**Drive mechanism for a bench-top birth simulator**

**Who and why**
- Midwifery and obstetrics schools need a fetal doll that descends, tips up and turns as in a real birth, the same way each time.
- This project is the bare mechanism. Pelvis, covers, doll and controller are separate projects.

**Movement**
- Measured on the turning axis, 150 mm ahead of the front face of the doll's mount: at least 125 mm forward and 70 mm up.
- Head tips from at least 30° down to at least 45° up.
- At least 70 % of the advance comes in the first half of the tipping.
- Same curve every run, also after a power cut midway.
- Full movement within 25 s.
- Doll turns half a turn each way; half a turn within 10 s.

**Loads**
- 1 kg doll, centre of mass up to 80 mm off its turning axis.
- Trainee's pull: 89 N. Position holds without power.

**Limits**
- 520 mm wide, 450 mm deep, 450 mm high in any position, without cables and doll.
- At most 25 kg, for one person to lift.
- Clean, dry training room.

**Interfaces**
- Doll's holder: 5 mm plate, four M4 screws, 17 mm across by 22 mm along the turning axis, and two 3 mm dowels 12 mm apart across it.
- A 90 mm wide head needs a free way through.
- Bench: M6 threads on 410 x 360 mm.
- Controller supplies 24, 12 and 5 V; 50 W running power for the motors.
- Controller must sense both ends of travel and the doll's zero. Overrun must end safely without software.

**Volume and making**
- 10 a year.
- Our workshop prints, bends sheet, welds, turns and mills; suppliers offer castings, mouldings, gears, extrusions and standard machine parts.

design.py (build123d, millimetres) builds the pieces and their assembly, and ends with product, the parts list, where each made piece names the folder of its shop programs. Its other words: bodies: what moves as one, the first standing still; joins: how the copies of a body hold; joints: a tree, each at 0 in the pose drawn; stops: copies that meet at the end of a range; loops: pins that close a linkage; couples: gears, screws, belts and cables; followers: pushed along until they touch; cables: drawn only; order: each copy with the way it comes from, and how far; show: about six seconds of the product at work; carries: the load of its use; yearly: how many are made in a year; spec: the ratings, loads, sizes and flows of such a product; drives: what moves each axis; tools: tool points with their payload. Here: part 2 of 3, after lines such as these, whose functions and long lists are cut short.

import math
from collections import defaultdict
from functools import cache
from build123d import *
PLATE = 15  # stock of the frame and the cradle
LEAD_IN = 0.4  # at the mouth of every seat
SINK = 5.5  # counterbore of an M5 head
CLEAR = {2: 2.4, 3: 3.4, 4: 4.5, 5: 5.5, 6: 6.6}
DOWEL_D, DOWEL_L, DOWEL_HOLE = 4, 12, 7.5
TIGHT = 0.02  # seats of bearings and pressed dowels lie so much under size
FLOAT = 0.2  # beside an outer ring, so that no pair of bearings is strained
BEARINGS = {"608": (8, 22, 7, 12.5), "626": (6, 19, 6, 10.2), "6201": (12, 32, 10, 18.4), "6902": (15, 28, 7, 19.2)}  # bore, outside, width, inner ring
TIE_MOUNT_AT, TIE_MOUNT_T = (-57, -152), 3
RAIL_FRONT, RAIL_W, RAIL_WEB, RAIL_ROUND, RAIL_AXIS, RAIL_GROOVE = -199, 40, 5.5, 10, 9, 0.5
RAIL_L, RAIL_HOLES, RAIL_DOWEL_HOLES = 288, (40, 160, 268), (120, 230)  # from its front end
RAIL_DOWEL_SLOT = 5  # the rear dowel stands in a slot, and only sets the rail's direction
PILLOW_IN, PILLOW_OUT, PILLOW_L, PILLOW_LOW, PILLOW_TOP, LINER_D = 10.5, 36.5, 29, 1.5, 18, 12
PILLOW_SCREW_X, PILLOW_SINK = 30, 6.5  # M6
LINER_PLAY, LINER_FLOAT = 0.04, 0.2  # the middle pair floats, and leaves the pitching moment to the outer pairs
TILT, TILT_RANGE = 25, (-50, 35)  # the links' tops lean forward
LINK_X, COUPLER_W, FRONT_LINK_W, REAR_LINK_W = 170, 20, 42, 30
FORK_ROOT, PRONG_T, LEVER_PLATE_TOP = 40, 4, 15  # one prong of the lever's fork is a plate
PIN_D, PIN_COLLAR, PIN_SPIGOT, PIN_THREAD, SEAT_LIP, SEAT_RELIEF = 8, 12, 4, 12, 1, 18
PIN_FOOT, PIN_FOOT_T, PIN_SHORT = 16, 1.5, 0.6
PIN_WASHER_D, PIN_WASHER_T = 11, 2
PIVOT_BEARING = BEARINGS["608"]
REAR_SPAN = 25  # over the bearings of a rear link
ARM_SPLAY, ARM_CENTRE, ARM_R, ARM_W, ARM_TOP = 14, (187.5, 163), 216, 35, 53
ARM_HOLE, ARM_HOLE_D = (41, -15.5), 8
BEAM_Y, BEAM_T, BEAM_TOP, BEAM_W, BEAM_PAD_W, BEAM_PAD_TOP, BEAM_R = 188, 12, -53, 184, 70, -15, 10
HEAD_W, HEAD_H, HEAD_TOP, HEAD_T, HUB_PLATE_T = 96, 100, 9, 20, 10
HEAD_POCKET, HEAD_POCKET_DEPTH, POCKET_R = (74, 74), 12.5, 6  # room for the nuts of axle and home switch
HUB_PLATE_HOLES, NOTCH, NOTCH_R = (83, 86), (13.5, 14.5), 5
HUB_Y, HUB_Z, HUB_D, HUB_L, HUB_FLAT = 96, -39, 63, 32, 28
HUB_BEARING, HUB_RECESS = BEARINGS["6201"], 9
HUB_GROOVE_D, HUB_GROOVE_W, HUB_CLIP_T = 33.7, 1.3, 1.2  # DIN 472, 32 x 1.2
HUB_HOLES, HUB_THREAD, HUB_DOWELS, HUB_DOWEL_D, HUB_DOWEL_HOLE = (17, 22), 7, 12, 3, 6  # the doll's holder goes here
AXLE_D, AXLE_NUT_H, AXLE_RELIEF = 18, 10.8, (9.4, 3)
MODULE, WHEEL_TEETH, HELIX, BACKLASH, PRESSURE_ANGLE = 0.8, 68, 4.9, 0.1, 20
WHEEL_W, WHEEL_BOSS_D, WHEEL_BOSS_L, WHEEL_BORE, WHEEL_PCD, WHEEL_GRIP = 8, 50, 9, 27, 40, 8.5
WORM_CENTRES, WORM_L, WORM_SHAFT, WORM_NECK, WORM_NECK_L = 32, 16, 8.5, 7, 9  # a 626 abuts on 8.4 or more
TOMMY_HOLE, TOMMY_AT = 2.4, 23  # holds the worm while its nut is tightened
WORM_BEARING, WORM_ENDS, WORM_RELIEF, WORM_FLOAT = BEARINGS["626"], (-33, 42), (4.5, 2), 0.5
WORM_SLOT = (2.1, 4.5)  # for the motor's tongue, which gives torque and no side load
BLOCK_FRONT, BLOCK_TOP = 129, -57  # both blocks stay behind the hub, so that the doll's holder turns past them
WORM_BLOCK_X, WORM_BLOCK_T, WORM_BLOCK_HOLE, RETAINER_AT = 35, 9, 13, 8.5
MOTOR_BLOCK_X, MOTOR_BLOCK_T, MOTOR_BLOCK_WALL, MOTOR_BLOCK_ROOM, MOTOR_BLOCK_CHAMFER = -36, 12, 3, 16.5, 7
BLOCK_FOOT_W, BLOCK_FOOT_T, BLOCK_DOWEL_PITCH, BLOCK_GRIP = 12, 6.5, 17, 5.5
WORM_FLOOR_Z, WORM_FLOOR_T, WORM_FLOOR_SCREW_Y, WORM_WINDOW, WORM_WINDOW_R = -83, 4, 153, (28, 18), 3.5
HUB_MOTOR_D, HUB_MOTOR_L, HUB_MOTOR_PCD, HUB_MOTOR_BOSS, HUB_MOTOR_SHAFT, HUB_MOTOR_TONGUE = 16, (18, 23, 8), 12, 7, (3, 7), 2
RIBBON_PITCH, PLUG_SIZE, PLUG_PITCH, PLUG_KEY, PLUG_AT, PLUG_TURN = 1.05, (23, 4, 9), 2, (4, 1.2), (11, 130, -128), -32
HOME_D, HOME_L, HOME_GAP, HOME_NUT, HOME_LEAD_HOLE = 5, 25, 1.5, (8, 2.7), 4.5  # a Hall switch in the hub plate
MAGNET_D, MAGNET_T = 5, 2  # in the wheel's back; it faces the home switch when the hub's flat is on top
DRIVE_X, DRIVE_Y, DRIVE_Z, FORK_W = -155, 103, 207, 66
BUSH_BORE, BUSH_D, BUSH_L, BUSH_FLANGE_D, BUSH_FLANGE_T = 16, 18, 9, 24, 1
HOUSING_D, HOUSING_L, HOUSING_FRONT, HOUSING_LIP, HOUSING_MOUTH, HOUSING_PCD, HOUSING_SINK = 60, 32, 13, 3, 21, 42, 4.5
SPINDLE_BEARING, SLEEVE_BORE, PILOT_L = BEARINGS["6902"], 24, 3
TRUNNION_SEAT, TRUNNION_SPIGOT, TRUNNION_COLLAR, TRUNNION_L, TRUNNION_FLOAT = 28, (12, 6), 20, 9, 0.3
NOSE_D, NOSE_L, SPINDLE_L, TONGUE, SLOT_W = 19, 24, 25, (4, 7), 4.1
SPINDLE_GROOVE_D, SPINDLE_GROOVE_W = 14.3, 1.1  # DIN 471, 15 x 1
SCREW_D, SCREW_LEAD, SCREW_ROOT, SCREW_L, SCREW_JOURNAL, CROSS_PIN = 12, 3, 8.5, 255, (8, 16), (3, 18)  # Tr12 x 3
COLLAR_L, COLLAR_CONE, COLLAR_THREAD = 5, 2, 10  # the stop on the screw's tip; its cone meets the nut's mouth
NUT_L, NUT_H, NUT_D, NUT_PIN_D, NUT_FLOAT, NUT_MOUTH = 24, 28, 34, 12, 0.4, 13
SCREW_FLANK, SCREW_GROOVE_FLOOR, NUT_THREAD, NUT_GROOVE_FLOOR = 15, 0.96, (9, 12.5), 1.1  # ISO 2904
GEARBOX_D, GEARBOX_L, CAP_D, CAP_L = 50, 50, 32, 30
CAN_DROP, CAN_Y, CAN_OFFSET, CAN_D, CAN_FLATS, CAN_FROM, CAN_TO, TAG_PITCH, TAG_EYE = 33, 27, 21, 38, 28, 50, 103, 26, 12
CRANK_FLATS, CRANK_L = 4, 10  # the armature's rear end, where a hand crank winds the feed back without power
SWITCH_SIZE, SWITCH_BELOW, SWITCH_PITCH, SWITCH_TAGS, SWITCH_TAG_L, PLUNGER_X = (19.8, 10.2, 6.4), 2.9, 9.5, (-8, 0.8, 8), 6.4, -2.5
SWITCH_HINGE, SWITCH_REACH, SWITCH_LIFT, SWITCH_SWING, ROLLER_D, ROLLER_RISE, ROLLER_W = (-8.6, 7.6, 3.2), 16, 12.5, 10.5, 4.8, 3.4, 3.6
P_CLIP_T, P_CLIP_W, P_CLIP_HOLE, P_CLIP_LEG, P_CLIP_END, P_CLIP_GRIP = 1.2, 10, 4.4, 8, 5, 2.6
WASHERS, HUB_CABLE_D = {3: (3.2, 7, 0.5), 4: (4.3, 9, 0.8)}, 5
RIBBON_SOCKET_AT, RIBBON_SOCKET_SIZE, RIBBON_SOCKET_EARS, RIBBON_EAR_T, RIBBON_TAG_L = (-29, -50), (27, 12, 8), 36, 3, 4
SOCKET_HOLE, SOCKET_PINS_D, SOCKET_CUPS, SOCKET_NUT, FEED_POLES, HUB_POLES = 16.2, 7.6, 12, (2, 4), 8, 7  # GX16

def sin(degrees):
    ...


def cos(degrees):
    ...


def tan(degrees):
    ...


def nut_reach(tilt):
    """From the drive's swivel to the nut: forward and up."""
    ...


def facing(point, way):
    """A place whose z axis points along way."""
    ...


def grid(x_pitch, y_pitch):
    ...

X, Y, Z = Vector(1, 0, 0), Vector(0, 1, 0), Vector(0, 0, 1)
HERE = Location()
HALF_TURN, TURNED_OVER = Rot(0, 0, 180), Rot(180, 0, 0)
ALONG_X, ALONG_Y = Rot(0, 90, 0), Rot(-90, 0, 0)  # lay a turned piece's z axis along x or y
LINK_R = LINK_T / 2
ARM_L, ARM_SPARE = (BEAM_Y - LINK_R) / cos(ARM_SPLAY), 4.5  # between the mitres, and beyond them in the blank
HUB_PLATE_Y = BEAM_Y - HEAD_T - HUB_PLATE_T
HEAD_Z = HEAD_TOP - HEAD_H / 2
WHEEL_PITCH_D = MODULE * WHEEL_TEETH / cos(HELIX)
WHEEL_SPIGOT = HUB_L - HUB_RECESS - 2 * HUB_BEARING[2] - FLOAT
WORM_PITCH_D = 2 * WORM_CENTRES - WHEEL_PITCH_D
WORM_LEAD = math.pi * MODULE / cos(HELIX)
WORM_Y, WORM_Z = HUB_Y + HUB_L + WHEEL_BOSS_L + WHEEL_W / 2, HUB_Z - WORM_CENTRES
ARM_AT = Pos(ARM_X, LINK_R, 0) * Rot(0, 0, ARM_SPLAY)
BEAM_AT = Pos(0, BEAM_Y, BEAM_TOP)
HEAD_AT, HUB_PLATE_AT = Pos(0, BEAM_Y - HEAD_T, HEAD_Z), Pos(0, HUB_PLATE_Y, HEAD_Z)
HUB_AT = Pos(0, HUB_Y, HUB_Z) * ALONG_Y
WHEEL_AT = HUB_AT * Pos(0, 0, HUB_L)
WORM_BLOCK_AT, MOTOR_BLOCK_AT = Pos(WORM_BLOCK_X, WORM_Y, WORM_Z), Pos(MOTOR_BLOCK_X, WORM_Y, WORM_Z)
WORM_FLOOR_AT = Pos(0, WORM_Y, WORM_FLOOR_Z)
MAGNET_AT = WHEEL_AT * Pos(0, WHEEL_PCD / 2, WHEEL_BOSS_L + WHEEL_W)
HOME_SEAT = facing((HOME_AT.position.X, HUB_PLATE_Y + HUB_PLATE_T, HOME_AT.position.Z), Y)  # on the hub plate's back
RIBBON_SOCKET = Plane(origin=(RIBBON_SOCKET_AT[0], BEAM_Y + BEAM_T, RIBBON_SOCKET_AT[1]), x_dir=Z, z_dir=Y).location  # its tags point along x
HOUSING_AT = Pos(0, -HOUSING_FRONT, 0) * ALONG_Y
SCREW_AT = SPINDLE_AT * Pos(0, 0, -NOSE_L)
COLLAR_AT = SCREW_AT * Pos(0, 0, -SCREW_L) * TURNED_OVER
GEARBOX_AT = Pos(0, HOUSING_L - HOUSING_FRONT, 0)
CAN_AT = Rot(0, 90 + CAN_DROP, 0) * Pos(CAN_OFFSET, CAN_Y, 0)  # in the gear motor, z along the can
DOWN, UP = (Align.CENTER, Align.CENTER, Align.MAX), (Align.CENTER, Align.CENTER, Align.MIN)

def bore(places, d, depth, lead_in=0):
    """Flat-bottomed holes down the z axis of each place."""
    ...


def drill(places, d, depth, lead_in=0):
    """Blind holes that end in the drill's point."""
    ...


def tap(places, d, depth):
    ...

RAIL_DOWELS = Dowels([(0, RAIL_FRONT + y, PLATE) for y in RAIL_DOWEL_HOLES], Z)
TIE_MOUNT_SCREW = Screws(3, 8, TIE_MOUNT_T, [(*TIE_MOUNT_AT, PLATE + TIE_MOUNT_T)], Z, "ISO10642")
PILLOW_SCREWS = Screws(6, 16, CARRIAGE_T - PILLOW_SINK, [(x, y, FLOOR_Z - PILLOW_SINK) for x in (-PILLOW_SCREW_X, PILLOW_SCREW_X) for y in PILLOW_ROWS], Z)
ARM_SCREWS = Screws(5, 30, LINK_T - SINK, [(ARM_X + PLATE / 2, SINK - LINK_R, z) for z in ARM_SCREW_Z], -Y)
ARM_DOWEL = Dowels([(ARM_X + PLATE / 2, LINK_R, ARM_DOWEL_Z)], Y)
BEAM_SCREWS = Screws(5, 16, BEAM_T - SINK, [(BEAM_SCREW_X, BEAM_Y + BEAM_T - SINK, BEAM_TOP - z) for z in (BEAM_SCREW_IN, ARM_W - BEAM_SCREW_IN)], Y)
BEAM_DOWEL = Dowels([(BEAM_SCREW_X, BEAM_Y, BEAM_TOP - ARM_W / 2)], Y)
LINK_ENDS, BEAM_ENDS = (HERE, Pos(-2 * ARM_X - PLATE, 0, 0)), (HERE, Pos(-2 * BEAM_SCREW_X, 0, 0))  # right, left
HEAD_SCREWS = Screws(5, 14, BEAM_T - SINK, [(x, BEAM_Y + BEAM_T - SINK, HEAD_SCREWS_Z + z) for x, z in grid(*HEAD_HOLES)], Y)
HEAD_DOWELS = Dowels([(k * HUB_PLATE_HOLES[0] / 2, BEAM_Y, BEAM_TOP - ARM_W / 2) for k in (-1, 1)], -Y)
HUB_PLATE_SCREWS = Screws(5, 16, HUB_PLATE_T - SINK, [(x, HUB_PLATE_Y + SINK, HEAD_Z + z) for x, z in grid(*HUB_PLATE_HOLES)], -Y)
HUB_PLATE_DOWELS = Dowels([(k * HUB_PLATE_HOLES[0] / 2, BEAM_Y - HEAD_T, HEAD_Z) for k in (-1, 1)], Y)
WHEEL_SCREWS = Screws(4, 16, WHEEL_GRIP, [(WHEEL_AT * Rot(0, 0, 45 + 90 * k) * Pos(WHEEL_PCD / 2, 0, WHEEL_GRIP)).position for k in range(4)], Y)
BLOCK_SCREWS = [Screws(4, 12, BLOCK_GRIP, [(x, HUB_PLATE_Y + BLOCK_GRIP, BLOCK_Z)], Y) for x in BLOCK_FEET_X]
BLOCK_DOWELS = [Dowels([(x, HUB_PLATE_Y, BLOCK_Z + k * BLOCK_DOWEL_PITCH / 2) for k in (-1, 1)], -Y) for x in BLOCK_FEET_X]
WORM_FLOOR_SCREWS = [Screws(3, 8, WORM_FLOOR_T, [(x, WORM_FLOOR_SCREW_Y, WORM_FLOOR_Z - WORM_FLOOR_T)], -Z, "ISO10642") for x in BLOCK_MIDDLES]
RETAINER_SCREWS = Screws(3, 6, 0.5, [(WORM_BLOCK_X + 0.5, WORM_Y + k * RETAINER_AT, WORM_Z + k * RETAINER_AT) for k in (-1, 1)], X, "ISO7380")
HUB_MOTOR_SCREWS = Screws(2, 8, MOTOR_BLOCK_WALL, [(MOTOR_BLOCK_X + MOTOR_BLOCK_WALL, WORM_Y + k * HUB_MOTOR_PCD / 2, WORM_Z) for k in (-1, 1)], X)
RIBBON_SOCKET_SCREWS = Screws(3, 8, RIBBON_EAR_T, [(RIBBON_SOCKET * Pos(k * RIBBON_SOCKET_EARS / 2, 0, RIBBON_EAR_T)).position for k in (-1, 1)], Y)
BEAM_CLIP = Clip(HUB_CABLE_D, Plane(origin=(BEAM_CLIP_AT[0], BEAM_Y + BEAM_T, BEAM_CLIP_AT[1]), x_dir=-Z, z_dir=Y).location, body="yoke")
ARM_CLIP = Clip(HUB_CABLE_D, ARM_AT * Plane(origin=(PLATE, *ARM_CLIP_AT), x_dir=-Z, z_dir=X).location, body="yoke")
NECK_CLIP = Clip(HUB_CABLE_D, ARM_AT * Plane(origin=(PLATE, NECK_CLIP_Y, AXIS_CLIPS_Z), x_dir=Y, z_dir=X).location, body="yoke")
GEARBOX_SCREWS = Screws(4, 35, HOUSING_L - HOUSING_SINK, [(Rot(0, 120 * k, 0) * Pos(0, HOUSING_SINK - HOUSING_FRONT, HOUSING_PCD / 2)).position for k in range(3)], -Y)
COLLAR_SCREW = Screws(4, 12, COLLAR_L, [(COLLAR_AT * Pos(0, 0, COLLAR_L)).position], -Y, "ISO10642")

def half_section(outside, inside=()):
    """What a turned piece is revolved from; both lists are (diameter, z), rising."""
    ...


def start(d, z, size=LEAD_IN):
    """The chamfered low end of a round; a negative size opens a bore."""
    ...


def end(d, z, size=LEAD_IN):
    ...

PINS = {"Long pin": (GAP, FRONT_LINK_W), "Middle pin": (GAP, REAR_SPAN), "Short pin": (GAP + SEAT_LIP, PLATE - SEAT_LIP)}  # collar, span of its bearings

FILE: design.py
def pin_profile(collar, span):
    """The journal stops short, so that the washer clamps the inner rings."""
    spigot, journal = PIN_D - 0.02, PIN_D - 0.01
    foot = [(PIN_FOOT, 0), (PIN_FOOT, PIN_FOOT_T), (PIN_COLLAR, PIN_FOOT_T)]
    return [*start(spigot, -PIN_SPIGOT), (spigot, 0), *foot, (PIN_COLLAR, collar), (journal, collar), *end(journal, collar + span - PIN_SHORT)]


def pivot_pin(name):
    profile = pin_profile(*PINS[name])
    with BuildPart() as pin:
        revolve(half_section(profile), Axis.Z)
        (_, low), (_, high) = profile[0], profile[-1]
        if high - low > 2 * PIN_THREAD:
            tap([facing((0, 0, low), -Z), Pos(0, 0, high)], 5, PIN_THREAD)
        else:
            Hole(5 / 2)  # M5 right through
    return pin.part


def make_long_pin():
    return pivot_pin("Long pin")


def make_middle_pin():
    return pivot_pin("Middle pin")


def make_short_pin():
    return pivot_pin("Short pin")


PIN_WASHER = [(PIN_WASHER_D, 0), *end(PIN_WASHER_D, PIN_WASHER_T, 0.3)], [(5.2, 0), (5.2, PIN_WASHER_T)]


def make_pin_washer():
    """Thick enough to bridge the bearing's bore without coning."""
    with BuildPart() as washer:
        revolve(half_section(*PIN_WASHER), Axis.Z)
    return washer.part


def tube_profile(outside, inside, length, lead_in=0):
    hole = [*start(inside, 0, -lead_in), *end(inside, length, -lead_in)] if lead_in else [(inside, 0), (inside, length)]
    return [*start(outside, 0, 0.3), *end(outside, length, 0.3)], hole


LONG_SLEEVE, SHORT_SLEEVE = (tube_profile(PIN_COLLAR, PIN_D + 0.2, span - 2 * PIVOT_BEARING[2], LEAD_IN) for span in (FRONT_LINK_W, REAR_SPAN))


def make_long_sleeve():  # between the inner rings
    with BuildPart() as sleeve:
        revolve(half_section(*LONG_SLEEVE), Axis.Z)
    return sleeve.part


def make_short_sleeve():  # between the inner rings
    with BuildPart() as sleeve:
        revolve(half_section(*SHORT_SLEEVE), Axis.Z)
    return sleeve.part


# ---------------------------------------------------------------- yoke and hub
def yoke_arm_outline():
    with BuildSketch(Plane.YZ) as outline:
        with Locations(ARM_CENTRE):
            Circle(ARM_R + ARM_W)
            Circle(ARM_R, mode=Mode.SUBTRACT)
        with Locations((-ARM_SPARE, ARM_TOP)):
            Rectangle(ARM_L + 2 * ARM_SPARE, ARM_R, align=(Align.MIN, Align.MAX), mode=Mode.INTERSECT)
    return outline.sketch


@cache
def yoke_arm():
    with BuildPart() as arm:
        extrude(yoke_arm_outline(), amount=PLATE)
        for y, way in ((LINK_R, Y), (BEAM_Y, -Y)):  # both ends are mitred
            split(bisect_by=Plane(ARM_AT.inverse() * facing((0, y, 0), way)))
        bore([facing((0, *ARM_HOLE), -X)], ARM_HOLE_D, PLATE)
        ARM_SCREWS.tap(ARM_AT)
        BEAM_SCREWS.tap(ARM_AT)
        ARM_DOWEL.slip(ARM_AT)
        BEAM_DOWEL.press(ARM_AT)
    return arm.part


def make_right_yoke_arm():
    with BuildPart() as arm:
        add(yoke_arm())
        for clip in (ARM_CLIP, NECK_CLIP):
            clip.screw.tap(ARM_AT)
    return arm.part


def make_left_yoke_arm():
    return mirror(yoke_arm(), Plane.YZ)


def home_lead_hole(place):
    bore([place.inverse() * HOME_SEAT * TURNED_OVER], HOME_LEAD_HOLE, HEAD_T + BEAM_T)


def make_cross_beam():
    with BuildPart() as beam:
        with BuildSketch(Plane.XZ) as outline:
            Rectangle(BEAM_W, ARM_W, align=(Align.CENTER, Align.MAX))
            Rectangle(BEAM_PAD_W, BEAM_PAD_TOP - BEAM_TOP, align=(Align.CENTER, Align.MIN))
            fillet([v for v in outline.vertices() if abs(v.X) < BEAM_PAD_W], BEAM_R)
        extrude(amount=-BEAM_T)
        BEAM_SCREWS.clear(BEAM_AT, SINK, BEAM_ENDS)
        HEAD_SCREWS.clear(BEAM_AT, SINK)
        BEAM_DOWEL.slip(BEAM_AT, BEAM_ENDS)
        HEAD_DOWELS.press(BEAM_AT)
        RIBBON_SOCKET_SCREWS.tap(BEAM_AT)
        BEAM_CLIP.screw.tap(BEAM_AT)
        home_lead_hole(BEAM_AT)
    return beam.part


def make_head_block():
    with BuildPart() as block:
        Box(HEAD_W, HEAD_T, HEAD_H, align=(Align.CENTER, Align.MIN, Align.CENTER))
        with BuildSketch(Plane.XZ):
            RectangleRounded(*HEAD_POCKET, POCKET_R)
        extrude(amount=-HEAD_POCKET_DEPTH, mode=Mode.SUBTRACT)
        HUB_PLATE_SCREWS.tap(HEAD_AT)
        HEAD_SCREWS.tap(HEAD_AT, through=HEAD_T - HEAD_POCKET_DEPTH)
        HUB_PLATE_DOWELS.slip(HEAD_AT)
        HEAD_DOWELS.slip(HEAD_AT)
        home_lead_hole(HEAD_AT)
    return block.part


def make_hub_plate():
    with BuildPart() as plate:
        Box(HEAD_W, HUB_PLATE_T, HEAD_H, align=(Align.CENTER, Align.MIN, Align.CENTER))
        with BuildSketch(Plane.XZ):
            with GridLocations(HEAD_W, HEAD_H, 2, 2):
                RectangleRounded(2 * NOTCH[0], 2 * NOTCH[1], NOTCH_R)
        extrude(amount=-SINK, mode=Mode.SUBTRACT)
        bore([facing((0, 0, HUB_Z - HEAD_Z), -Y)], HUB_BEARING[0], HUB_PLATE_T, LEAD_IN)
        HUB_PLATE_SCREWS.clear(HUB_PLATE_AT)
        HUB_PLATE_DOWELS.press(HUB_PLATE_AT)
        for screws, dowels in zip(BLOCK_SCREWS, BLOCK_DOWELS):  # their dowels and the axle's bore fix the worm's centres
            screws.clear(HUB_PLATE_AT, HUB_PLATE_T - BLOCK_GRIP)
            dowels.press(HUB_PLATE_AT)
        bore([HUB_PLATE_AT.inverse() * HOME_SEAT], HOME_D, HUB_PLATE_T)  # M5
    return plate.part


HUB_GROOVE = (HUB_RECESS - HUB_GROOVE_W, HUB_RECESS)
HUB_OUTSIDE = [*start(HUB_D, 0), *end(HUB_D, HUB_L)]
HUB_SEAT = HUB_BEARING[1] - TIGHT
HUB_INSIDE = [*start(HUB_SEAT, 0, -LEAD_IN), *end(HUB_SEAT, HUB_L, -LEAD_IN)]


def groove(z0, z1, d, beyond):
    """The section of a groove with its floor at d, open toward the diameter beyond."""
    return half_section([(max(d, beyond), z0), (max(d, beyond), z1)], [(min(d, beyond), z0), (min(d, beyond), z1)])


def make_hub():
    flat = Plane(origin=(0, -HUB_FLAT, HUB_L / 2), x_dir=X, z_dir=-Y)
    with BuildPart() as hub:
        revolve(half_section(HUB_OUTSIDE, HUB_INSIDE), Axis.Z)
        revolve(groove(*HUB_GROOVE, HUB_GROOVE_D, WHEEL_BORE), Axis.Z, mode=Mode.SUBTRACT)
        split(bisect_by=flat, keep=Keep.BOTTOM)
        tap([flat.location * Pos(x, y) for x, y in grid(*HUB_HOLES)], 4, HUB_THREAD)
        drill([flat.location * Pos(k * HUB_DOWELS / 2, 0) for k in (-1, 1)], HUB_DOWEL_D, HUB_DOWEL_HOLE, LEAD_IN)
        WHEEL_SCREWS.tap(HUB_AT)
    return hub.part


AXLE_FRONT = HUB_Y + HUB_RECESS - HUB_PLATE_Y  # where the front nut bears
AXLE_SHOULDER = AXLE_FRONT + 2 * HUB_BEARING[2]
AXLE_ENDS = (AXLE_FRONT - AXLE_NUT_H - 1, HUB_PLATE_T + AXLE_NUT_H + 1)
AXLE_RELIEFS = [(AXLE_FRONT - 1, AXLE_FRONT - 1 + AXLE_RELIEF[1]), (HUB_PLATE_T + 1 - AXLE_RELIEF[1], HUB_PLATE_T + 1)]
AXLE_SEAT = HUB_BEARING[0] - 0.01
AXLE_OUTSIDE = [*start(AXLE_SEAT, AXLE_ENDS[0], 1.2), (AXLE_SEAT, AXLE_SHOULDER), (AXLE_D, AXLE_SHOULDER), (AXLE_D, 0), (AXLE_SEAT, 0), *end(AXLE_SEAT, AXLE_ENDS[1], 1.2)]


def make_hub_axle():
    with BuildPart() as axle:
        revolve(half_section(AXLE_OUTSIDE), Axis.Z)
        for relief in AXLE_RELIEFS:
            revolve(groove(*relief, AXLE_RELIEF[0], AXLE_D), Axis.Z, mode=Mode.SUBTRACT)
    return axle.part


WHEEL_TIP_D, WHEEL_BACK = WHEEL_PITCH_D + 2 * MODULE, WHEEL_BOSS_L + WHEEL_W
WHEEL_PILOT = HUB_SEAT - 0.03
WHEEL_OUTSIDE = [*start(WHEEL_PILOT, -WHEEL_SPIGOT), (WHEEL_PILOT, 0), (WHEEL_BOSS_D, 0), (WHEEL_BOSS_D, WHEEL_BOSS_L), (WHEEL_TIP_D, WHEEL_BOSS_L), (WHEEL_TIP_D, WHEEL_BACK)]
WHEEL_INSIDE = [(WHEEL_BORE, -WHEEL_SPIGOT), (WHEEL_BORE, WHEEL_BACK)]


def wheel_teeth(z):
    """The involute teeth across the right-handed wheel at height z; a gap faces the worm at mid-width."""
    pitch_r, pressure = WHEEL_PITCH_D / 2, math.atan(tan(PRESSURE_ANGLE) / cos(HELIX))
    twist = math.degrees((z - WHEEL_BOSS_L - WHEEL_W / 2) * tan(HELIX) / pitch_r)

    def flank(r, tooth, side):
        roll = math.acos(pitch_r * math.cos(pressure) / r)
        half = math.pi / 2 / WHEEL_TEETH - BACKLASH / WHEEL_PITCH_D + math.tan(pressure) - pressure - math.tan(roll) + roll
        angle = 90 + (tooth + 0.5) * 360 / WHEEL_TEETH + twist + side * math.degrees(half)
        return r * cos(angle), r * sin(angle)

    radii = (pitch_r - 1.25 * MODULE, pitch_r, pitch_r + MODULE)
    with BuildSketch(Plane.XY.offset(z)) as teeth:
        with BuildLine():
            for k in range(WHEEL_TEETH):
                ThreePointArc(*[flank(r, k, -1) for r in radii])
                Line(flank(radii[2], k, -1), flank(radii[2], k, 1))
                ThreePointArc(*[flank(r, k, 1) for r in reversed(radii)])
                Line(flank(radii[0], k, 1), flank(radii[0], k + 1, -1))
        make_face()
    return teeth.sketch


def make_worm_wheel():
    with BuildPart() as wheel:
        loft([wheel_teeth(WHEEL_BOSS_L), wheel_teeth(WHEEL_BACK)], ruled=True)
        revolve(half_section(WHEEL_OUTSIDE[:-2]), Axis.Z)
        bore([Pos(0, 0, WHEEL_BACK)], WHEEL_BORE, WHEEL_BACK + WHEEL_SPIGOT)
        WHEEL_SCREWS.clear(WHEEL_AT, WHEEL_BACK - WHEEL_SCREWS.grip)
        bore([WHEEL_AT.inverse() * MAGNET_AT], MAGNET_D + 0.1, MAGNET_T)
    return wheel.part


def helical_groove(crest, root, floor, flank_angle, lead, first, turns):
    """One right-handed turn of a trapezoidal groove at each lead, starting on +x at z = first."""
    rim = crest / 2 + math.copysign(0.1, crest - root)
    half = floor / 2 + abs(rim - root / 2) * tan(flank_angle)
    section = Plane.XZ * Face(Wire.make_polygon([(root / 2, -floor / 2), (rim, -half), (rim, half), (root / 2, floor / 2)]))
    turn = Solid.sweep(section, Edge.make_helix(lead, lead, crest / 2), is_frenet=True)
    return [Pos(0, 0, first + k * lead) * turn for k in range(turns)]


WORM_D, WORM_ROOT = WORM_PITCH_D + 2 * MODULE, WORM_PITCH_D - 2.5 * MODULE
WORM_GROOVE_FLOOR = WORM_LEAD / 2 - 2.5 * MODULE * tan(PRESSURE_ANGLE)
WORM_SHOULDER, WORM_SEAT = WORM_BLOCK_X - WORM_BEARING[2], WORM_BEARING[0] - 0.01
WORM_FREE_SHOULDER = MOTOR_BLOCK_X + MOTOR_BLOCK_T + WORM_FLOAT  # the bearing on the motor's side takes no thrust
WORM_OUTSIDE = [
    *start(WORM_SEAT, WORM_ENDS[0]), (WORM_SEAT, WORM_FREE_SHOULDER), (WORM_SHAFT, WORM_FREE_SHOULDER), (WORM_SHAFT, -WORM_L / 2), (WORM_D, -WORM_L / 2),
    (WORM_D, WORM_L / 2), (WORM_SHAFT, WORM_L / 2), (WORM_SHAFT, WORM_SHOULDER), (WORM_SEAT, WORM_SHOULDER), *end(WORM_SEAT, WORM_ENDS[1], 0.7),
]
WORM_NECKS = [(-WORM_L / 2 - WORM_NECK_L, -WORM_L / 2), (WORM_L / 2, WORM_L / 2 + WORM_NECK_L)]
WORM_RELIEF_AT = (WORM_BLOCK_X + 0.5 - WORM_RELIEF[1], WORM_BLOCK_X + 0.5)


def make_worm():
    with BuildPart() as worm:
        revolve(half_section(WORM_OUTSIDE), Axis.Z)
        for neck in WORM_NECKS:
            revolve(groove(*neck, WORM_NECK, WORM_D + 1), Axis.Z, mode=Mode.SUBTRACT)
        add(helical_groove(WORM_D, WORM_ROOT, WORM_GROOVE_FLOOR, PRESSURE_ANGLE, WORM_LEAD, -4 * WORM_LEAD, 8), mode=Mode.SUBTRACT)
        revolve(groove(*WORM_RELIEF_AT, WORM_RELIEF[0], WORM_SHAFT), Axis.Z, mode=Mode.SUBTRACT)
        with Locations((0, 0, WORM_ENDS[0])):
            Box(WORM_SLOT[0], WORM_SHAFT, WORM_SLOT[1], align=UP, mode=Mode.SUBTRACT)
        bore([facing((0, -WORM_SHAFT / 2, TOMMY_AT), -Y)], TOMMY_HOLE, WORM_SHAFT)
    return worm.part


def block_outline(front=BLOCK_FRONT):
    """The side of a block that stands on the worm's floor and against the hub plate, about the worm's axis."""
    with BuildSketch(Plane.YZ) as outline:
        with Locations((front - WORM_Y, WORM_FLOOR_Z - WORM_Z)):
            Rectangle(HUB_PLATE_Y - front, BLOCK_TOP - WORM_FLOOR_Z, align=(Align.MIN, Align.MIN))
    return outline.sketch


def make_worm_block():
    with BuildPart() as block:
        extrude(block_outline(HUB_PLATE_Y - BLOCK_FOOT_T), amount=-WORM_BLOCK_T - BLOCK_FOOT_W)  # its foot
        BLOCK_DOWELS[0].slip(WORM_BLOCK_AT)
        BLOCK_SCREWS[0].tap(WORM_BLOCK_AT, through=BLOCK_FOOT_T)
        extrude(block_outline(), amount=-WORM_BLOCK_T)
        bore([facing((0, 0, 0), X)], WORM_BEARING[1] - TIGHT, WORM_BEARING[2], LEAD_IN)
        bore([facing((0, 0, 0), X)], WORM_BLOCK_HOLE, WORM_BLOCK_T)
        RETAINER_SCREWS.tap(WORM_BLOCK_AT, through=WORM_BLOCK_T)
        WORM_FLOOR_SCREWS[0].tap(WORM_BLOCK_AT)
    return block.part


def make_motor_block():
    inner = [facing((MOTOR_BLOCK_T, 0, 0), X)]
    with BuildPart() as block:
        extrude(block_outline(), amount=MOTOR_BLOCK_T)
        chamfer(block.edges().filter_by(Axis.X).group_by(Axis.Z)[0].sort_by(Axis.Y)[0], MOTOR_BLOCK_CHAMFER)
        extrude(block_outline(HUB_PLATE_Y - BLOCK_FOOT_T), amount=MOTOR_BLOCK_T + BLOCK_FOOT_W)  # its foot
        BLOCK_DOWELS[1].slip(MOTOR_BLOCK_AT)
        BLOCK_SCREWS[1].tap(MOTOR_BLOCK_AT, through=BLOCK_FOOT_T)
        bore(inner, WORM_BEARING[1] - TIGHT, WORM_BEARING[2], LEAD_IN)
        bore(inner, MOTOR_BLOCK_ROOM, MOTOR_BLOCK_T - MOTOR_BLOCK_WALL)  # for the heads of the motor's screws
        bore([facing((0, 0, 0), -X)], HUB_MOTOR_BOSS, MOTOR_BLOCK_WALL, LEAD_IN)
        HUB_MOTOR_SCREWS.clear(MOTOR_BLOCK_AT)
        WORM_FLOOR_SCREWS[1].tap(MOTOR_BLOCK_AT)
    return block.part


def make_worm_floor():
    front, back = BLOCK_FRONT - WORM_Y, HUB_PLATE_Y - WORM_Y
    with BuildPart() as floor:
        with BuildSketch() as outline:
            Polygon((MOTOR_BLOCK_X, front), (WORM_BLOCK_X, front), (WORM_BLOCK_X, back), (MOTOR_BLOCK_X, back), align=None)
            chamfer(outline.vertices().sort_by_distance((MOTOR_BLOCK_X, front, 0))[0], PLATE)
            with Locations((0, 1)):
                RectangleRounded(*WORM_WINDOW, WORM_WINDOW_R, mode=Mode.SUBTRACT)  # to grease the worm
        extrude(amount=-WORM_FLOOR_T)
        for screw in WORM_FLOOR_SCREWS:
            screw.clear(WORM_FLOOR_AT)
    return floor.part


# ---------------------------------------------------------------- screw drive
HOUSING_OUTSIDE = [*start(HOUSING_D, 0), *end(HOUSING_D, HOUSING_L)]
HOUSING_SEAT = SPINDLE_BEARING[1] - TIGHT
HOUSING_INSIDE = [(HOUSING_MOUTH, 0), (HOUSING_MOUTH, HOUSING_LIP), (HOUSING_SEAT, HOUSING_LIP), *end(HOUSING_SEAT, HOUSING_L, -LEAD_IN)]
TRUNNIONS = [facing(way * TRUNNION_SEAT, way) for way in (X, -X)]


def make_drive_housing():
    seats = [HOUSING_AT.inverse() * seat for seat in TRUNNIONS]
    with BuildPart() as housing:
        revolve(half_section(HOUSING_OUTSIDE, HOUSING_INSIDE), Axis.Z)
        GEARBOX_SCREWS.clear(HOUSING_AT, HOUSING_L - GEARBOX_SCREWS.grip)
        bore([seat * Pos(0, 0, 3) for seat in seats], TRUNNION_COLLAR + 1, 3)  # spot faces
        bore(seats, TRUNNION_SPIGOT[0], TRUNNION_SPIGOT[1] + 0.5, LEAD_IN)
    return housing.part


TRUNNION_SHOULDER = FORK_W / 2 - BUSH_FLANGE_T - TRUNNION_SEAT - TRUNNION_FLOAT
TRUNNION_PRESS, TRUNNION_RUN = TRUNNION_SPIGOT[0] + 0.04, BUSH_BORE - 0.04
TRUNNION_OUTSIDE = [
    *start(TRUNNION_PRESS, -TRUNNION_SPIGOT[1]), (TRUNNION_PRESS, 0), (TRUNNION_COLLAR, 0), (TRUNNION_COLLAR, TRUNNION_SHOULDER),
    (TRUNNION_RUN, TRUNNION_SHOULDER), *end(TRUNNION_RUN, TRUNNION_SHOULDER + TRUNNION_L),
]


def make_trunnion():
    with BuildPart() as trunnion:
        revolve(half_section(TRUNNION_OUTSIDE), Axis.Z)
    return trunnion.part

THRUST_SLEEVE = tube_profile(SPINDLE_BEARING[1] - 0.1, SLEEVE_BORE, HOUSING_L - HOUSING_LIP - 2 * SPINDLE_BEARING[2] - PILOT_L - FLOAT / 2)


def make_thrust_sleeve():  # between the outer rings and the gearbox's pilot
    with BuildPart() as sleeve:
        revolve(half_section(*THRUST_SLEEVE), Axis.Z)
    return sleeve.part


SPINDLE_SEAT = SPINDLE_BEARING[0] - 0.01
SPINDLE_OUTSIDE = [*start(NOSE_D, -NOSE_L, 1), (NOSE_D, 0), (SPINDLE_SEAT, 0), *end(SPINDLE_SEAT, SPINDLE_L)]
SPINDLE_GROOVE = (2 * SPINDLE_BEARING[2], 2 * SPINDLE_BEARING[2] + SPINDLE_GROOVE_W)
CROSS_PIN_Z = SCREW_JOURNAL[1] / 2  # behind the nose's face


def make_spindle():
    with BuildPart() as spindle:
        revolve(half_section(SPINDLE_OUTSIDE), Axis.Z)
        revolve(groove(*SPINDLE_GROOVE, SPINDLE_GROOVE_D, NOSE_D), Axis.Z, mode=Mode.SUBTRACT)
        drill([facing((0, 0, -NOSE_L), -Z)], SCREW_JOURNAL[0], SCREW_JOURNAL[1] + 2, LEAD_IN)
        bore([facing((0, NOSE_D / 2, CROSS_PIN_Z - NOSE_L), Y)], CROSS_PIN[0] - TIGHT, NOSE_D)
        with Locations((0, 0, SPINDLE_L)):
            Box(SLOT_W, NOSE_D, TONGUE[1], align=DOWN, mode=Mode.SUBTRACT)  # the motor's tongue drives here
    return spindle.part


NUT_HALF, NUT_PIN = REAR_LINK_W / 2 - PRONG_T - NUT_FLOAT, NUT_PIN_D - 0.05
NUT_OUTSIDE = [*start(NUT_PIN, -REAR_LINK_W / 2), (NUT_PIN, -NUT_HALF), (NUT_D, -NUT_HALF), (NUT_D, NUT_HALF), (NUT_PIN, NUT_HALF), *end(NUT_PIN, REAR_LINK_W / 2)]


def make_drive_nut():
    with BuildPart() as nut:
        revolve(half_section(NUT_OUTSIDE), Axis.Z)
        Box(NUT_H, NUT_L, REAR_LINK_W, mode=Mode.INTERSECT)
        bore([facing(way * NUT_L / 2, way) for way in (Y, -Y)], NUT_THREAD[0], NUT_L, (NUT_MOUTH - NUT_THREAD[0]) / 2)
        turns = helical_groove(*NUT_THREAD, NUT_GROOVE_FLOOR, SCREW_FLANK, SCREW_LEAD, -NUT_L / 2 - SCREW_LEAD, NUT_L // SCREW_LEAD + 2)
        add([ALONG_Y * turn for turn in turns], mode=Mode.SUBTRACT)  # Tr12 x 3
    return nut.part


COLLAR_OUTSIDE = [*start(SCREW_D, 0, COLLAR_CONE), *end(SCREW_D, COLLAR_L)]


def make_stop_collar():
    with BuildPart() as collar:
        revolve(half_section(COLLAR_OUTSIDE), Axis.Z)
        COLLAR_SCREW.clear(COLLAR_AT)
    return collar.part


# ---------------------------------------------------------------- bought units
def make_lead_screw():
    journal, length = SCREW_JOURNAL
    in_nut = SCREW_LEAD / 4 - math.hypot(*nut_reach(TILT)) - SCREW_AT.position.Y  # a groove that faces the nut's crest
    first = (in_nut + SCREW_L) % SCREW_LEAD - SCREW_L - SCREW_LEAD
    turns = math.ceil(-first / SCREW_LEAD) + 1
    with BuildPart() as screw:
        revolve(half_section([*start(SCREW_D, -SCREW_L, 0.8), (SCREW_D, 0), (journal - 0.02, 0), *end(journal - 0.02, length)]), Axis.Z)
        add(helical_groove(SCREW_D, SCREW_ROOT, SCREW_GROOVE_FLOOR, SCREW_FLANK, SCREW_LEAD, first, turns), mode=Mode.SUBTRACT)
        bore([facing((0, journal / 2, CROSS_PIN_Z), Y)], CROSS_PIN[0] + 0.1, journal)
        tap([facing((0, 0, -SCREW_L), -Z)], COLLAR_SCREW.d, COLLAR_THREAD)
    return screw.part


def make_rail():
    with BuildPart() as rail:
        with BuildSketch(Plane.XZ):
            Rectangle(RAIL_W, RAIL_WEB, align=(Align.CENTER, Align.MIN))
            with Locations((-RAIL_W / 2 + 2, 0), (RAIL_W / 2 - 2, 0)):
                Rectangle(4, RAIL_AXIS, align=(Align.CENTER, Align.MIN))
            with Locations((-RAIL_W / 2, RAIL_AXIS), (RAIL_W / 2, RAIL_AXIS)):
                Circle(RAIL_ROUND / 2)
            with Locations((0, RAIL_WEB)):
                RegularPolygon(RAIL_GROOVE, 4, mode=Mode.SUBTRACT)  # the centre line
        extrude(amount=-RAIL_L)
        bore([Pos(0, y, RAIL_WEB) for y in RAIL_HOLES], CLEAR[6], RAIL_WEB)
        RAIL_DOWELS.slip(Pos(0, RAIL_FRONT, PLATE))  # its supplier reams them, and mills the rear one out to a slot
        with BuildSketch():
            with Locations((0, RAIL_DOWEL_HOLES[1])):
                SlotOverall(RAIL_DOWEL_SLOT, DOWEL_D + TIGHT, rotation=90)
        extrude(amount=RAIL_WEB, mode=Mode.SUBTRACT)
    return rail.part


def rail_way():
    """Where the rail's web and neck pass through a pillow block and its liner."""
    neck, outside = RAIL_W / 2 - 5.5, RAIL_W / 2 + 1
    with BuildSketch(Plane.XZ) as way:
        Polygon((0, 0), (outside, 0), (outside, RAIL_AXIS - 1), (neck, RAIL_AXIS - 1), (neck, RAIL_WEB + 1.5), (0, RAIL_WEB + 1.5), align=None)
    return way.sketch


def make_pillow_block():
    with BuildPart() as block:
        with BuildSketch(Plane.XZ):
            Polygon((PILLOW_IN, PILLOW_LOW), (PILLOW_OUT, PILLOW_LOW), (PILLOW_OUT, PILLOW_TOP), (PILLOW_IN, PILLOW_TOP), align=None)
            with Locations((RAIL_W / 2, RAIL_AXIS)):
                Circle(LINER_D / 2, mode=Mode.SUBTRACT)
        extrude(amount=PILLOW_L / 2, both=True)
        fillet(block.edges().filter_by(Axis.Z), 1)
        extrude(rail_way(), amount=PILLOW_L, both=True, mode=Mode.SUBTRACT)
        bore([Pos(PILLOW_SCREW_X, 0, PILLOW_TOP)], PILLOW_SCREWS.d, PILLOW_TOP)
    return block.part


def make_liner(play=LINER_PLAY):
    with BuildPart() as liner:
        with BuildSketch(Plane.XZ):
            with Locations((RAIL_W / 2, RAIL_AXIS)):
                Circle(LINER_D / 2)
                Circle(RAIL_ROUND / 2 + play, mode=Mode.SUBTRACT)
        extrude(amount=PILLOW_L / 2, both=True)
        extrude(rail_way(), amount=PILLOW_L, both=True, mode=Mode.SUBTRACT)
    return liner.part


def make_floating_liner():
    return make_liner(LINER_PLAY + LINER_FLOAT)


def can_section(z, more=0):
    with BuildSketch(Plane(CAN_AT * Pos(0, 0, z))) as section:
        Circle(CAN_D / 2 + more)
        Rectangle(2 * CAN_D, CAN_FLATS + 2 * more, mode=Mode.INTERSECT)
    return section.sketch


def make_feed_gearbox():
    with BuildPart() as box:
        with Locations(ALONG_Y):
            Cylinder(GEARBOX_D / 2, GEARBOX_L, align=UP)
            Cylinder(SPINDLE_BEARING[1] / 2 - 0.025, PILOT_L, align=DOWN)
        with Locations(CAN_AT * Pos(0, 0, CAN_FROM - 1)):
            Cylinder(11, CAN_FROM + 16, align=DOWN)  # round the worm
        extrude(can_section(CAN_FROM, 0.5), amount=-6)
        with Locations(*[CAN_AT * Pos(k * CAN_D / 2, 9, CAN_FROM) for k in (-1, 1)]):
            Cylinder(4, 6, align=DOWN)  # lugs of the can's screws
        bore([facing((0, -PILOT_L, 0), -Y)], 8.1, 20)
        bore([GEARBOX_AT.inverse() * seat * Pos(0, 0, -GEARBOX_SCREWS.grip) for seat in GEARBOX_SCREWS.seats], 4, 10)
    return box.part


def make_feed_motor_can():
    with BuildPart() as can:
        extrude(can_section(CAN_FROM), amount=CAN_TO - CAN_FROM)
        with Locations(CAN_AT * Pos(0, 0, CAN_TO)):
            Cylinder(6.5, 3, align=UP)  # rear bearing
            Cylinder(4, 5, align=UP)
        with Locations(*[CAN_AT * Pos(k * 14, -CAN_FLATS / 2, CAN_TO - 6) for k in (-1, 1)]):
            Box(5, 6, 6, mode=Mode.SUBTRACT)  # vents
        with Locations(CAN_AT * Pos(0, -CAN_FLATS / 2, CAN_TO - 3)):
            Box(1.5, 1.5, 22, align=DOWN, mode=Mode.SUBTRACT)  # the magnets' stake
    return can.part


def make_feed_motor_crank_end():
    """A hexagon on the armature, between the tags; it ends level with them."""
    with BuildPart() as hexagon:
        with BuildSketch(Plane(CAN_AT * Pos(0, 0, CAN_TO + 5))):
            RegularPolygon(CRANK_FLATS / 2, 6, major_radius=False)
        extrude(amount=CRANK_L)
    return hexagon.part


def make_feed_brush_holders():
    with BuildPart() as holders:
        with Locations(*[CAN_AT * Pos(k * TAG_PITCH / 2, 0, CAN_TO) for k in (-1, 1)]):
            Box(7, 8, 3, align=UP)
    return holders.part


def make_feed_motor_tags():
    with BuildPart() as tags:
        with Locations(*[CAN_AT * Pos(k * TAG_PITCH / 2, 0, CAN_TO + 3) for k in (-1, 1)]):
            Box(4.8, 0.8, TAG_EYE, align=UP)
            with Locations(Pos(0, 0, TAG_EYE - 3) * ALONG_Y):
                Cylinder(0.9, 2, mode=Mode.SUBTRACT)
    return tags.part


def make_feed_encoder():
    with BuildPart() as cap:
        with BuildSketch(Plane.XZ.offset(-GEARBOX_L)):
            Circle(CAP_D / 2)
        extrude(amount=-CAP_L)
        fillet(cap.faces().sort_by(Axis.Y)[-1].edges(), 2)
    return cap.part


def make_feed_motor_shaft():
    slot_floor = HOUSING_L - HOUSING_LIP - SPINDLE_L + TONGUE[1]
    with BuildPart() as shaft:
        with BuildSketch(Plane.XZ.offset(slot_floor - 0.5)):
            Circle(4)
        extrude(amount=-slot_floor - 16)
        with Locations(*[(k * (TONGUE[0] / 2 + 1.98), -slot_floor, 0) for k in (-1, 1)]):
            Box(4, 2 * TONGUE[1] + 1, 10, mode=Mode.SUBTRACT)
    return shaft.part


def make_hub_gearhead():
    with BuildPart() as head:
        Cylinder(HUB_MOTOR_D / 2, HUB_MOTOR_L[0], align=DOWN)
        Cylinder(HUB_MOTOR_BOSS / 2 - 0.01, 2, align=UP)
        bore([Pos(0, 0, 2)], HUB_MOTOR_SHAFT[0] + 0.06, 10)
        bore([Pos(0, k * HUB_MOTOR_PCD / 2, 0) for k in (-1, 1)], 2, 6)
    return head.part


def make_hub_motor():
    with BuildPart() as motor:
        with Locations((0, 0, -HUB_MOTOR_L[0])):
            Cylinder(HUB_MOTOR_D / 2, HUB_MOTOR_L[1], align=DOWN)
        chamfer(motor.edges().filter_by(GeomType.CIRCLE), 0.3)
    return motor.part


def make_hub_encoder():
    with BuildPart() as encoder:
        with Locations((0, 0, -sum(HUB_MOTOR_L[:2]))):
            Cylinder(HUB_MOTOR_D / 2, HUB_MOTOR_L[2], align=DOWN)
        fillet(encoder.faces().sort_by(Axis.Z)[0].edges(), 1)
    return encoder.part


def make_hub_motor_shaft():
    d, length = HUB_MOTOR_SHAFT
    with BuildPart() as shaft:
        revolve(half_section([(d - 0.01, -7.9), *end(d - 0.01, length, 0.3)]), Axis.Z)
        with Locations(*[(k * (HUB_MOTOR_TONGUE + d) / 2, 0, length) for k in (-1, 1)]):
            Box(d, d, WORM_SLOT[1], align=DOWN, mode=Mode.SUBTRACT)
    return shaft.part


RIBBON_WAYS = [(k - 4.5) * PLUG_PITCH for k in range(10)]


def make_ribbon_plug():
    wide, thick, long = PLUG_SIZE
    with BuildPart() as plug:
        Box(wide, thick, long, align=DOWN)
        Box(wide + 2, thick, 1.5, align=DOWN)  # grip
        with Locations((0, thick / 2, -2)):
            Box(*PLUG_KEY, long - 3, align=DOWN)  # key
        bore([facing((x, 0, -long), -Z) for x in RIBBON_WAYS], 0.9, 4)
    return plug.part


def make_ribbon_socket():
    (wide, deep, high), (plug_w, plug_t, plug_l) = RIBBON_SOCKET_SIZE, PLUG_SIZE
    with BuildPart() as socket:
        with BuildSketch():
            SlotCenterToCenter(RIBBON_SOCKET_EARS, 8)
        extrude(amount=RIBBON_EAR_T)
        Box(wide, deep, high, align=UP)
        with Locations(Pos(0, -deep / 2, high / 2) * ALONG_Y):
            Box(plug_w + 0.2, plug_t + 0.2, plug_l - 2, align=UP, mode=Mode.SUBTRACT)
            with Locations((0, -plug_t / 2, 0)):
                Box(PLUG_KEY[0] + 0.2, PLUG_KEY[1] + 0.2, plug_l - 2, align=UP, mode=Mode.SUBTRACT)
        bore([facing((x, deep / 2, high / 2), Y) for x in RIBBON_WAYS], 0.8, deep)
        RIBBON_SOCKET_SCREWS.clear(RIBBON_SOCKET)
    return socket.part


def make_ribbon_socket_pins():
    _, deep, high = RIBBON_SOCKET_SIZE
    with BuildPart() as pins:
        with Locations(*[facing((x, deep / 2 + RIBBON_TAG_L, high / 2), Y) for x in RIBBON_WAYS]):
            Cylinder(0.4, deep, align=DOWN)
    return pins.part


def make_home_switch():
    with BuildPart() as switch:
        revolve(half_section([*start(HOME_D, 0, 0.5), *end(HOME_D, HOME_L, 0.5)]), Axis.Z)
    return switch.part


def make_magnet():
    with BuildPart() as magnet:
        revolve(half_section([*start(MAGNET_D, 0, 0.2), *end(MAGNET_D, MAGNET_T, 0.2)]), Axis.Z)
    return magnet.part


def make_switch_case():
    wide, high, thick = SWITCH_SIZE
    with BuildPart() as case:
        with Locations((0, high / 2 - SWITCH_BELOW, 0)):
            Box(wide, high, thick, align=UP)
        chamfer(case.edges().filter_by(Axis.Z), 0.4)
        bore([Pos(k * SWITCH_PITCH / 2, 0, thick) for k in (-1, 1)], 2.35, thick)
        with Locations(facing((PLUNGER_X, high - SWITCH_BELOW, thick / 2), Y)):
            Cylinder(1.5, 2.8, align=DOWN, mode=Mode.SUBTRACT)  # the plunger's guide
        with Locations(SWITCH_HINGE):
            Cylinder(0.65, ROLLER_W + 0.2, mode=Mode.SUBTRACT)
    return case.part


def make_switch_lever():
    x, y, z = SWITCH_HINGE
    with BuildPart() as lever:
        with Locations(Pos(SWITCH_HINGE) * Rot(0, 0, SWITCH_LIFT)):
            Cylinder(0.6, ROLLER_W)
            Box(SWITCH_REACH, 0.3, ROLLER_W, align=(Align.MIN, Align.CENTER, Align.CENTER))
            with Locations(*[(SWITCH_REACH, ROLLER_RISE / 2 + 0.3, k * (ROLLER_W - 0.3) / 2) for k in (-1, 1)]):
                Box(2, ROLLER_RISE + 0.9, 0.3)  # ears
            with Locations((SWITCH_REACH, ROLLER_RISE, 0)):
                Cylinder(ROLLER_D / 2, ROLLER_W - 0.6)
        with Locations(facing((PLUNGER_X, y + (PLUNGER_X - x) * tan(SWITCH_LIFT) - 0.1, z), Y)):
            Cylinder(1, 2.5, align=DOWN)  # the plunger, which follows the lever
    return lever.part


def make_switch_terminals():
    with BuildPart() as tags:
        with Locations(*[(x, -SWITCH_BELOW - SWITCH_TAG_L / 2, SWITCH_SIZE[2] / 2) for x in SWITCH_TAGS]):
            Box(0.5, SWITCH_TAG_L, 3.2)
    return tags.part


def socket_pins(poles):
    """The last pin stands in the middle of the others' ring."""
    angles = [360 * (k + 0.5) / (poles - 1) for k in range(poles - 1)]
    return [(SOCKET_PINS_D / 2 * sin(angle), SOCKET_PINS_D / 2 * cos(angle)) for angle in angles] + [(0, 0)]


def make_socket_shell():
    with BuildPart() as shell:
        revolve(half_section([(16, -7.5), (16, -2.5), (19, -2.5), (19, 0), (16, 0), *end(16, 11.5)], [(13.2, -7.5), (13.2, 11.5)]), Axis.Z)
        with Locations((0, 6.6, 0)):
            Box(2.2, 1.2, 12, align=UP, mode=Mode.SUBTRACT)  # for the plug's key
    return shell.part


def make_socket_insert(poles=FEED_POLES):
    with BuildPart() as insert:
        with Locations((0, 0, 1)):
            Cylinder(6.6, 8.5, align=DOWN)
        bore([Pos(x, y, 1) for x, y in socket_pins(poles)], 1, 8.5)
    return insert.part


def make_socket_pins(poles=FEED_POLES):
    with BuildPart() as pins:
        with Locations(*[(x, y, -SOCKET_CUPS) for x, y in socket_pins(poles)]):
            Cylinder(0.5, 21.5, align=UP)
            Cylinder(0.32, 4, align=UP, mode=Mode.SUBTRACT)  # solder cups
        chamfer(pins.faces().group_by(Axis.Z)[-1].edges(), 0.2)
    return pins.part


def make_socket_nut():
    with BuildPart() as nut:
        with BuildSketch(Plane.XY.offset(SOCKET_NUT[0])):
            RegularPolygon(9, 6, major_radius=False)
            Circle(8.04, mode=Mode.SUBTRACT)
        extrude(amount=SOCKET_NUT[1] - SOCKET_NUT[0])
    return nut.part


@cache
def make_p_clip(d):
    r, bend = (d + P_CLIP_T) / 2, 1 + P_CLIP_T / 2  # to the middle of the band
    centre, upper, tip = d / 2 + P_CLIP_T, P_CLIP_GRIP - P_CLIP_T / 2, d / 2 + P_CLIP_LEG + P_CLIP_END
    fall = math.degrees(math.asin((centre - upper - bend) / (r + bend)))
    knee = (r + bend) * cos(fall)
    with BuildPart() as clip:
        with BuildLine(Plane.XZ) as band:
            Line((tip, P_CLIP_T / 2), (0, P_CLIP_T / 2))
            CenterArc((0, centre), r, -90, -270 - fall)
            CenterArc((knee, upper + bend), bend, 180 - fall, 90 + fall)
            Line((knee, upper), (tip, upper))
        with BuildSketch(Plane(origin=(tip, 0, P_CLIP_T / 2), x_dir=Y, z_dir=-X)):
            Rectangle(P_CLIP_W, P_CLIP_T)
        sweep(path=band.line)
        bore([Pos(d / 2 + P_CLIP_LEG, 0, P_CLIP_GRIP)], P_CLIP_HOLE, P_CLIP_GRIP)
        fillet(clip.edges().filter_by(Axis.Z).group_by(Axis.X)[-1], 0.4 * P_CLIP_W)
    return clip.part


def make_tie_mount():
    with BuildPart() as mount:
        Cylinder(6, TIE_MOUNT_SCREW.grip, align=UP)
        with Locations((0, 8, 0)):
            Box(8, 7, 5, align=UP)
            with Locations((0, 0.5, 2.2)):
                Box(8, 3.2, 1.6, mode=Mode.SUBTRACT)  # the tie's slot
        TIE_MOUNT_SCREW.clear(Pos(*TIE_MOUNT_AT, PLATE))
    return mount.part


# ---------------------------------------------------------------- standard parts
HEADS = {2: (3.8, 1.5, 1.3), 3: (5.5, 2.5, 2), 4: (7, 3, 2.5), 5: (8.5, 4, 3), 6: (10, 5, 4)}  # a cap screw's head and key, the key of low heads


@cache
def make_screw(standard, d, length):
    head, key, low_key = HEADS[d]
    shank = start(d, -length, min(0.12 * d, 0.6))
    profile, key = {
        "ISO4762": ([*shank, (d, 0), (head, 0), *end(head, d, 0.08 * d)], key),
        "ISO10642": ([*shank, (d, -0.62 * d), (2.24 * d, 0)], low_key),
        "ISO7380": ([*shank, (d, 0), (1.9 * d, 0), (1.9 * d, 0.08 * d), (1.6 * d, 0.3 * d), (0.9 * d, 0.55 * d)], low_key),
    }[standard]
    with BuildPart() as screw:
        revolve(half_section(profile), Axis.Z)
        with BuildSketch(Plane.XY.offset(profile[-1][1])):
            RegularPolygon(key / 2, 6, major_radius=False)
        extrude(amount=-0.45 * d, mode=Mode.SUBTRACT)
    return screw.part


@cache
def make_nut(d, flats, height):
    with BuildPart() as nut:
        with BuildSketch():
            RegularPolygon(flats / 2, 6, major_radius=False)
        extrude(amount=height)
        revolve(half_section([(flats, 0), (1.2 * flats, 0.08 * flats), (1.2 * flats, height - 0.08 * flats), (flats, height)], [(d, 0), (d, height)]), Axis.Z, mode=Mode.INTERSECT)
    return nut.part


@cache
def make_washer(inside, outside, thickness):
    with BuildPart() as washer:
        Cylinder(outside / 2, thickness, align=UP)
        Hole(inside / 2)
    return washer.part


@cache
def make_dowel(d, length):
    with BuildPart() as dowel:
        revolve(half_section([*start(d, 0, 0.1 * d), *end(d, length, 0.1 * d)]), Axis.Z)
    return dowel.part


@cache
def make_inner_ring(size):
    inside, _, wide, ring = BEARINGS[size]
    with BuildPart() as inner:
        revolve(half_section([(ring, 0), (ring, wide)], [*start(inside, 0, -0.3), *end(inside, wide, -0.3)]), Axis.Z)
    return inner.part


@cache
def make_outer_ring(size):
    """With its shields, which lie a little below the faces."""
    _, outside, wide, ring = BEARINGS[size]
    rim, eye = (3 * outside + ring) / 4, ring + 0.4
    with BuildPart() as outer:
        revolve(half_section([*start(outside, 0, 0.3), *end(outside, wide, 0.3)], [(rim, 0), (rim, 0.3), (eye, 0.3), (eye, wide - 0.3), (rim, wide - 0.3), (rim, wide)]), Axis.Z)
    return outer.part


def make_bush():
    low = BUSH_FLANGE_T - BUSH_L
    with BuildPart() as bush:
        revolve(half_section([*start(BUSH_D, low), (BUSH_D, 0), (BUSH_FLANGE_D, 0), (BUSH_FLANGE_D, BUSH_FLANGE_T)], [(BUSH_BORE, low), *end(BUSH_BORE, BUSH_FLANGE_T, -0.3)]), Axis.Z)
    return bush.part


def circlip(groove_d, thickness, width, lug):
    """width and lug: how far the ring and its lugs reach from the groove's floor, outward on a shaft, inward (negative) in a bore."""
    r = groove_d / 2
    with BuildPart() as ring:
        with BuildSketch():
            Circle(max(r, r + lug))
            Circle(min(r, r + lug), mode=Mode.SUBTRACT)
            Rectangle(3 * abs(lug), groove_d, align=(Align.CENTER, Align.MAX), mode=Mode.INTERSECT)
        extrude(amount=thickness)
        revolve(groove(0, thickness, groove_d, groove_d + 2 * width), Axis.Z)
        Box(abs(lug), groove_d, thickness, align=(Align.CENTER, Align.MAX, Align.MIN), mode=Mode.SUBTRACT)
        bore([Pos(x, -math.sqrt((r + lug / 2) ** 2 - x**2), thickness) for x in (-lug, lug)], abs(lug) / 2.2, thickness)
    return ring.part


def make_spindle_circlip():
    return circlip(SPINDLE_GROOVE_D, 1, 2, 3.6)


def make_hub_circlip():
    return circlip(HUB_GROOVE_D, HUB_CLIP_T, -3, -5.4)


# ---------------------------------------------------------------- every copy, in the order of assembly
PLACES, BODIES, JOINS, SCREW_KINDS = defaultdict(list), {"frame": []}, [], {}
HANDS = {"right": 1, "left": -1}


def copy(piece, place, body="frame"):
    PLACES[piece].append(place)
    name = f"{piece}-{len(PLACES[piece])}"
    BODIES.setdefault(body, []).append(name)
    return name


def axis_of(place, way=Z):
    return [round(v, 6) for v in (place * Pos(way)).position - place.position]


def point_of(place, *point):
    return [round(v, 4) for v in (place * Pos(*point or (0, 0, 0))).position]


def put(names, way=None, travel=30):
    names = [names] if isinstance(names, str) else names
    return {"put": names, "from": list(way), "travel": travel} if way else {"put": names}


def aside(name, steps, way, travel):
    """Built on the bench, then put in as one."""
    return [{"group": name, "steps": steps}, put("@" + name, way, travel)]


def screw(standard, d, length, seat, body):
    kind = {"ISO4762": "Cap", "ISO10642": "Countersunk", "ISO7380": "Button"}[standard]
    SCREW_KINDS[f"{kind} screw M{d}x{length}"] = f"{standard} M{d}x{length}"
    return copy(f"{kind} screw M{d}x{length}", seat, body)


def fasten(screws, frame=HERE, body="frame"):
    seats = [frame * seat for seat in screws.seats]
    return put([screw(screws.standard, screws.d, screws.length, seat, body) for seat in seats], axis_of(seats[0]), screws.length + 15)


def fasten_on_washers(screws, frame=HERE, body="frame"):
    seats = [frame * seat * Pos(0, 0, -WASHERS[screws.d][2]) for seat in screws.seats]
    return [put([copy(f"Washer M{screws.d}", seat, body) for seat in seats], axis_of(seats[0]), 15), fasten(screws, frame, body)]


def clip_on(clip):
    place = clip.frame * clip.place
    return [put(copy(f"P-clip {clip.d}", place, clip.body), axis_of(place), 15), *fasten_on_washers(clip.screw, clip.frame, clip.body)]


def pressed(piece, place, into, body="frame"):
    name = copy(piece, place, body)
    JOINS.append([name, into, "press"])
    return name


def drive_in(dowels, frame, into, body="frame"):
    seats = [frame * seat for seat in dowels.seats]
    return put([pressed("Dowel 4x12", seat * Pos(0, 0, -DOWEL_L / 2), into, body) for seat in seats], axis_of(seats[0]), 15)


def bearing(size, place, housing, outer_body, inner_body, way, travel=30):
    rings = [pressed(f"Bearing {size} outer ring", place, housing, outer_body), copy(f"Bearing {size} inner ring", place, inner_body)]
    return put(rings, axis_of(place, way), travel)


class Pivot:
    """A pin that stands on a face of its holder, and the two bearings of the link that turns on it."""

    def __init__(self, kind, frame, point, way, holder_body, link_body):
        self.kind, self.place, self.body, self.link_body = kind, frame * facing(point, way), holder_body, link_body
        self.collar, self.span = PINS[kind]

    def at(self, z):
        return self.place * Pos(0, 0, z)

    def pin(self, thickness):
        seat = self.at(SINK - thickness) * TURNED_OVER
        return [put(copy(self.kind, self.place, self.body), axis_of(self.place), 15), put(screw("ISO4762", 5, 16 if thickness == PLATE else 20, seat, self.body), axis_of(seat), 35)]

    def bearings(self, link):
        wide = PIVOT_BEARING[2]
        steps = [bearing("608", self.at(self.collar), link, self.link_body, self.body, Z if self.kind == "Short pin" else -Z)]
        if self.kind != "Short pin":
            steps.append(put(copy("Long sleeve" if self.kind == "Long pin" else "Short sleeve", self.at(self.collar + wide), self.body), axis_of(self.place), 60))
        return steps + [bearing("608", self.at(self.collar + self.span - wide), link, self.link_body, self.body, Z)]

    def close(self):
        top, standard = self.collar + self.span, "ISO4762" if self.kind == "Short pin" else "ISO7380"
        return [put(copy("Pin washer", self.at(top), self.body), axis_of(self.place), 20), put(screw(standard, 5, 10, self.at(top + PIN_WASHER_T), self.body), axis_of(self.place), 25)]


REAR_BODY = {"right": "rear link", "left": "drive lever"}
FRONT_LOW, REAR_LOW, FRONT_TOP, REAR_TOP, ROCKER_TOP, ROCKER_LOW = ({} for _ in range(6))
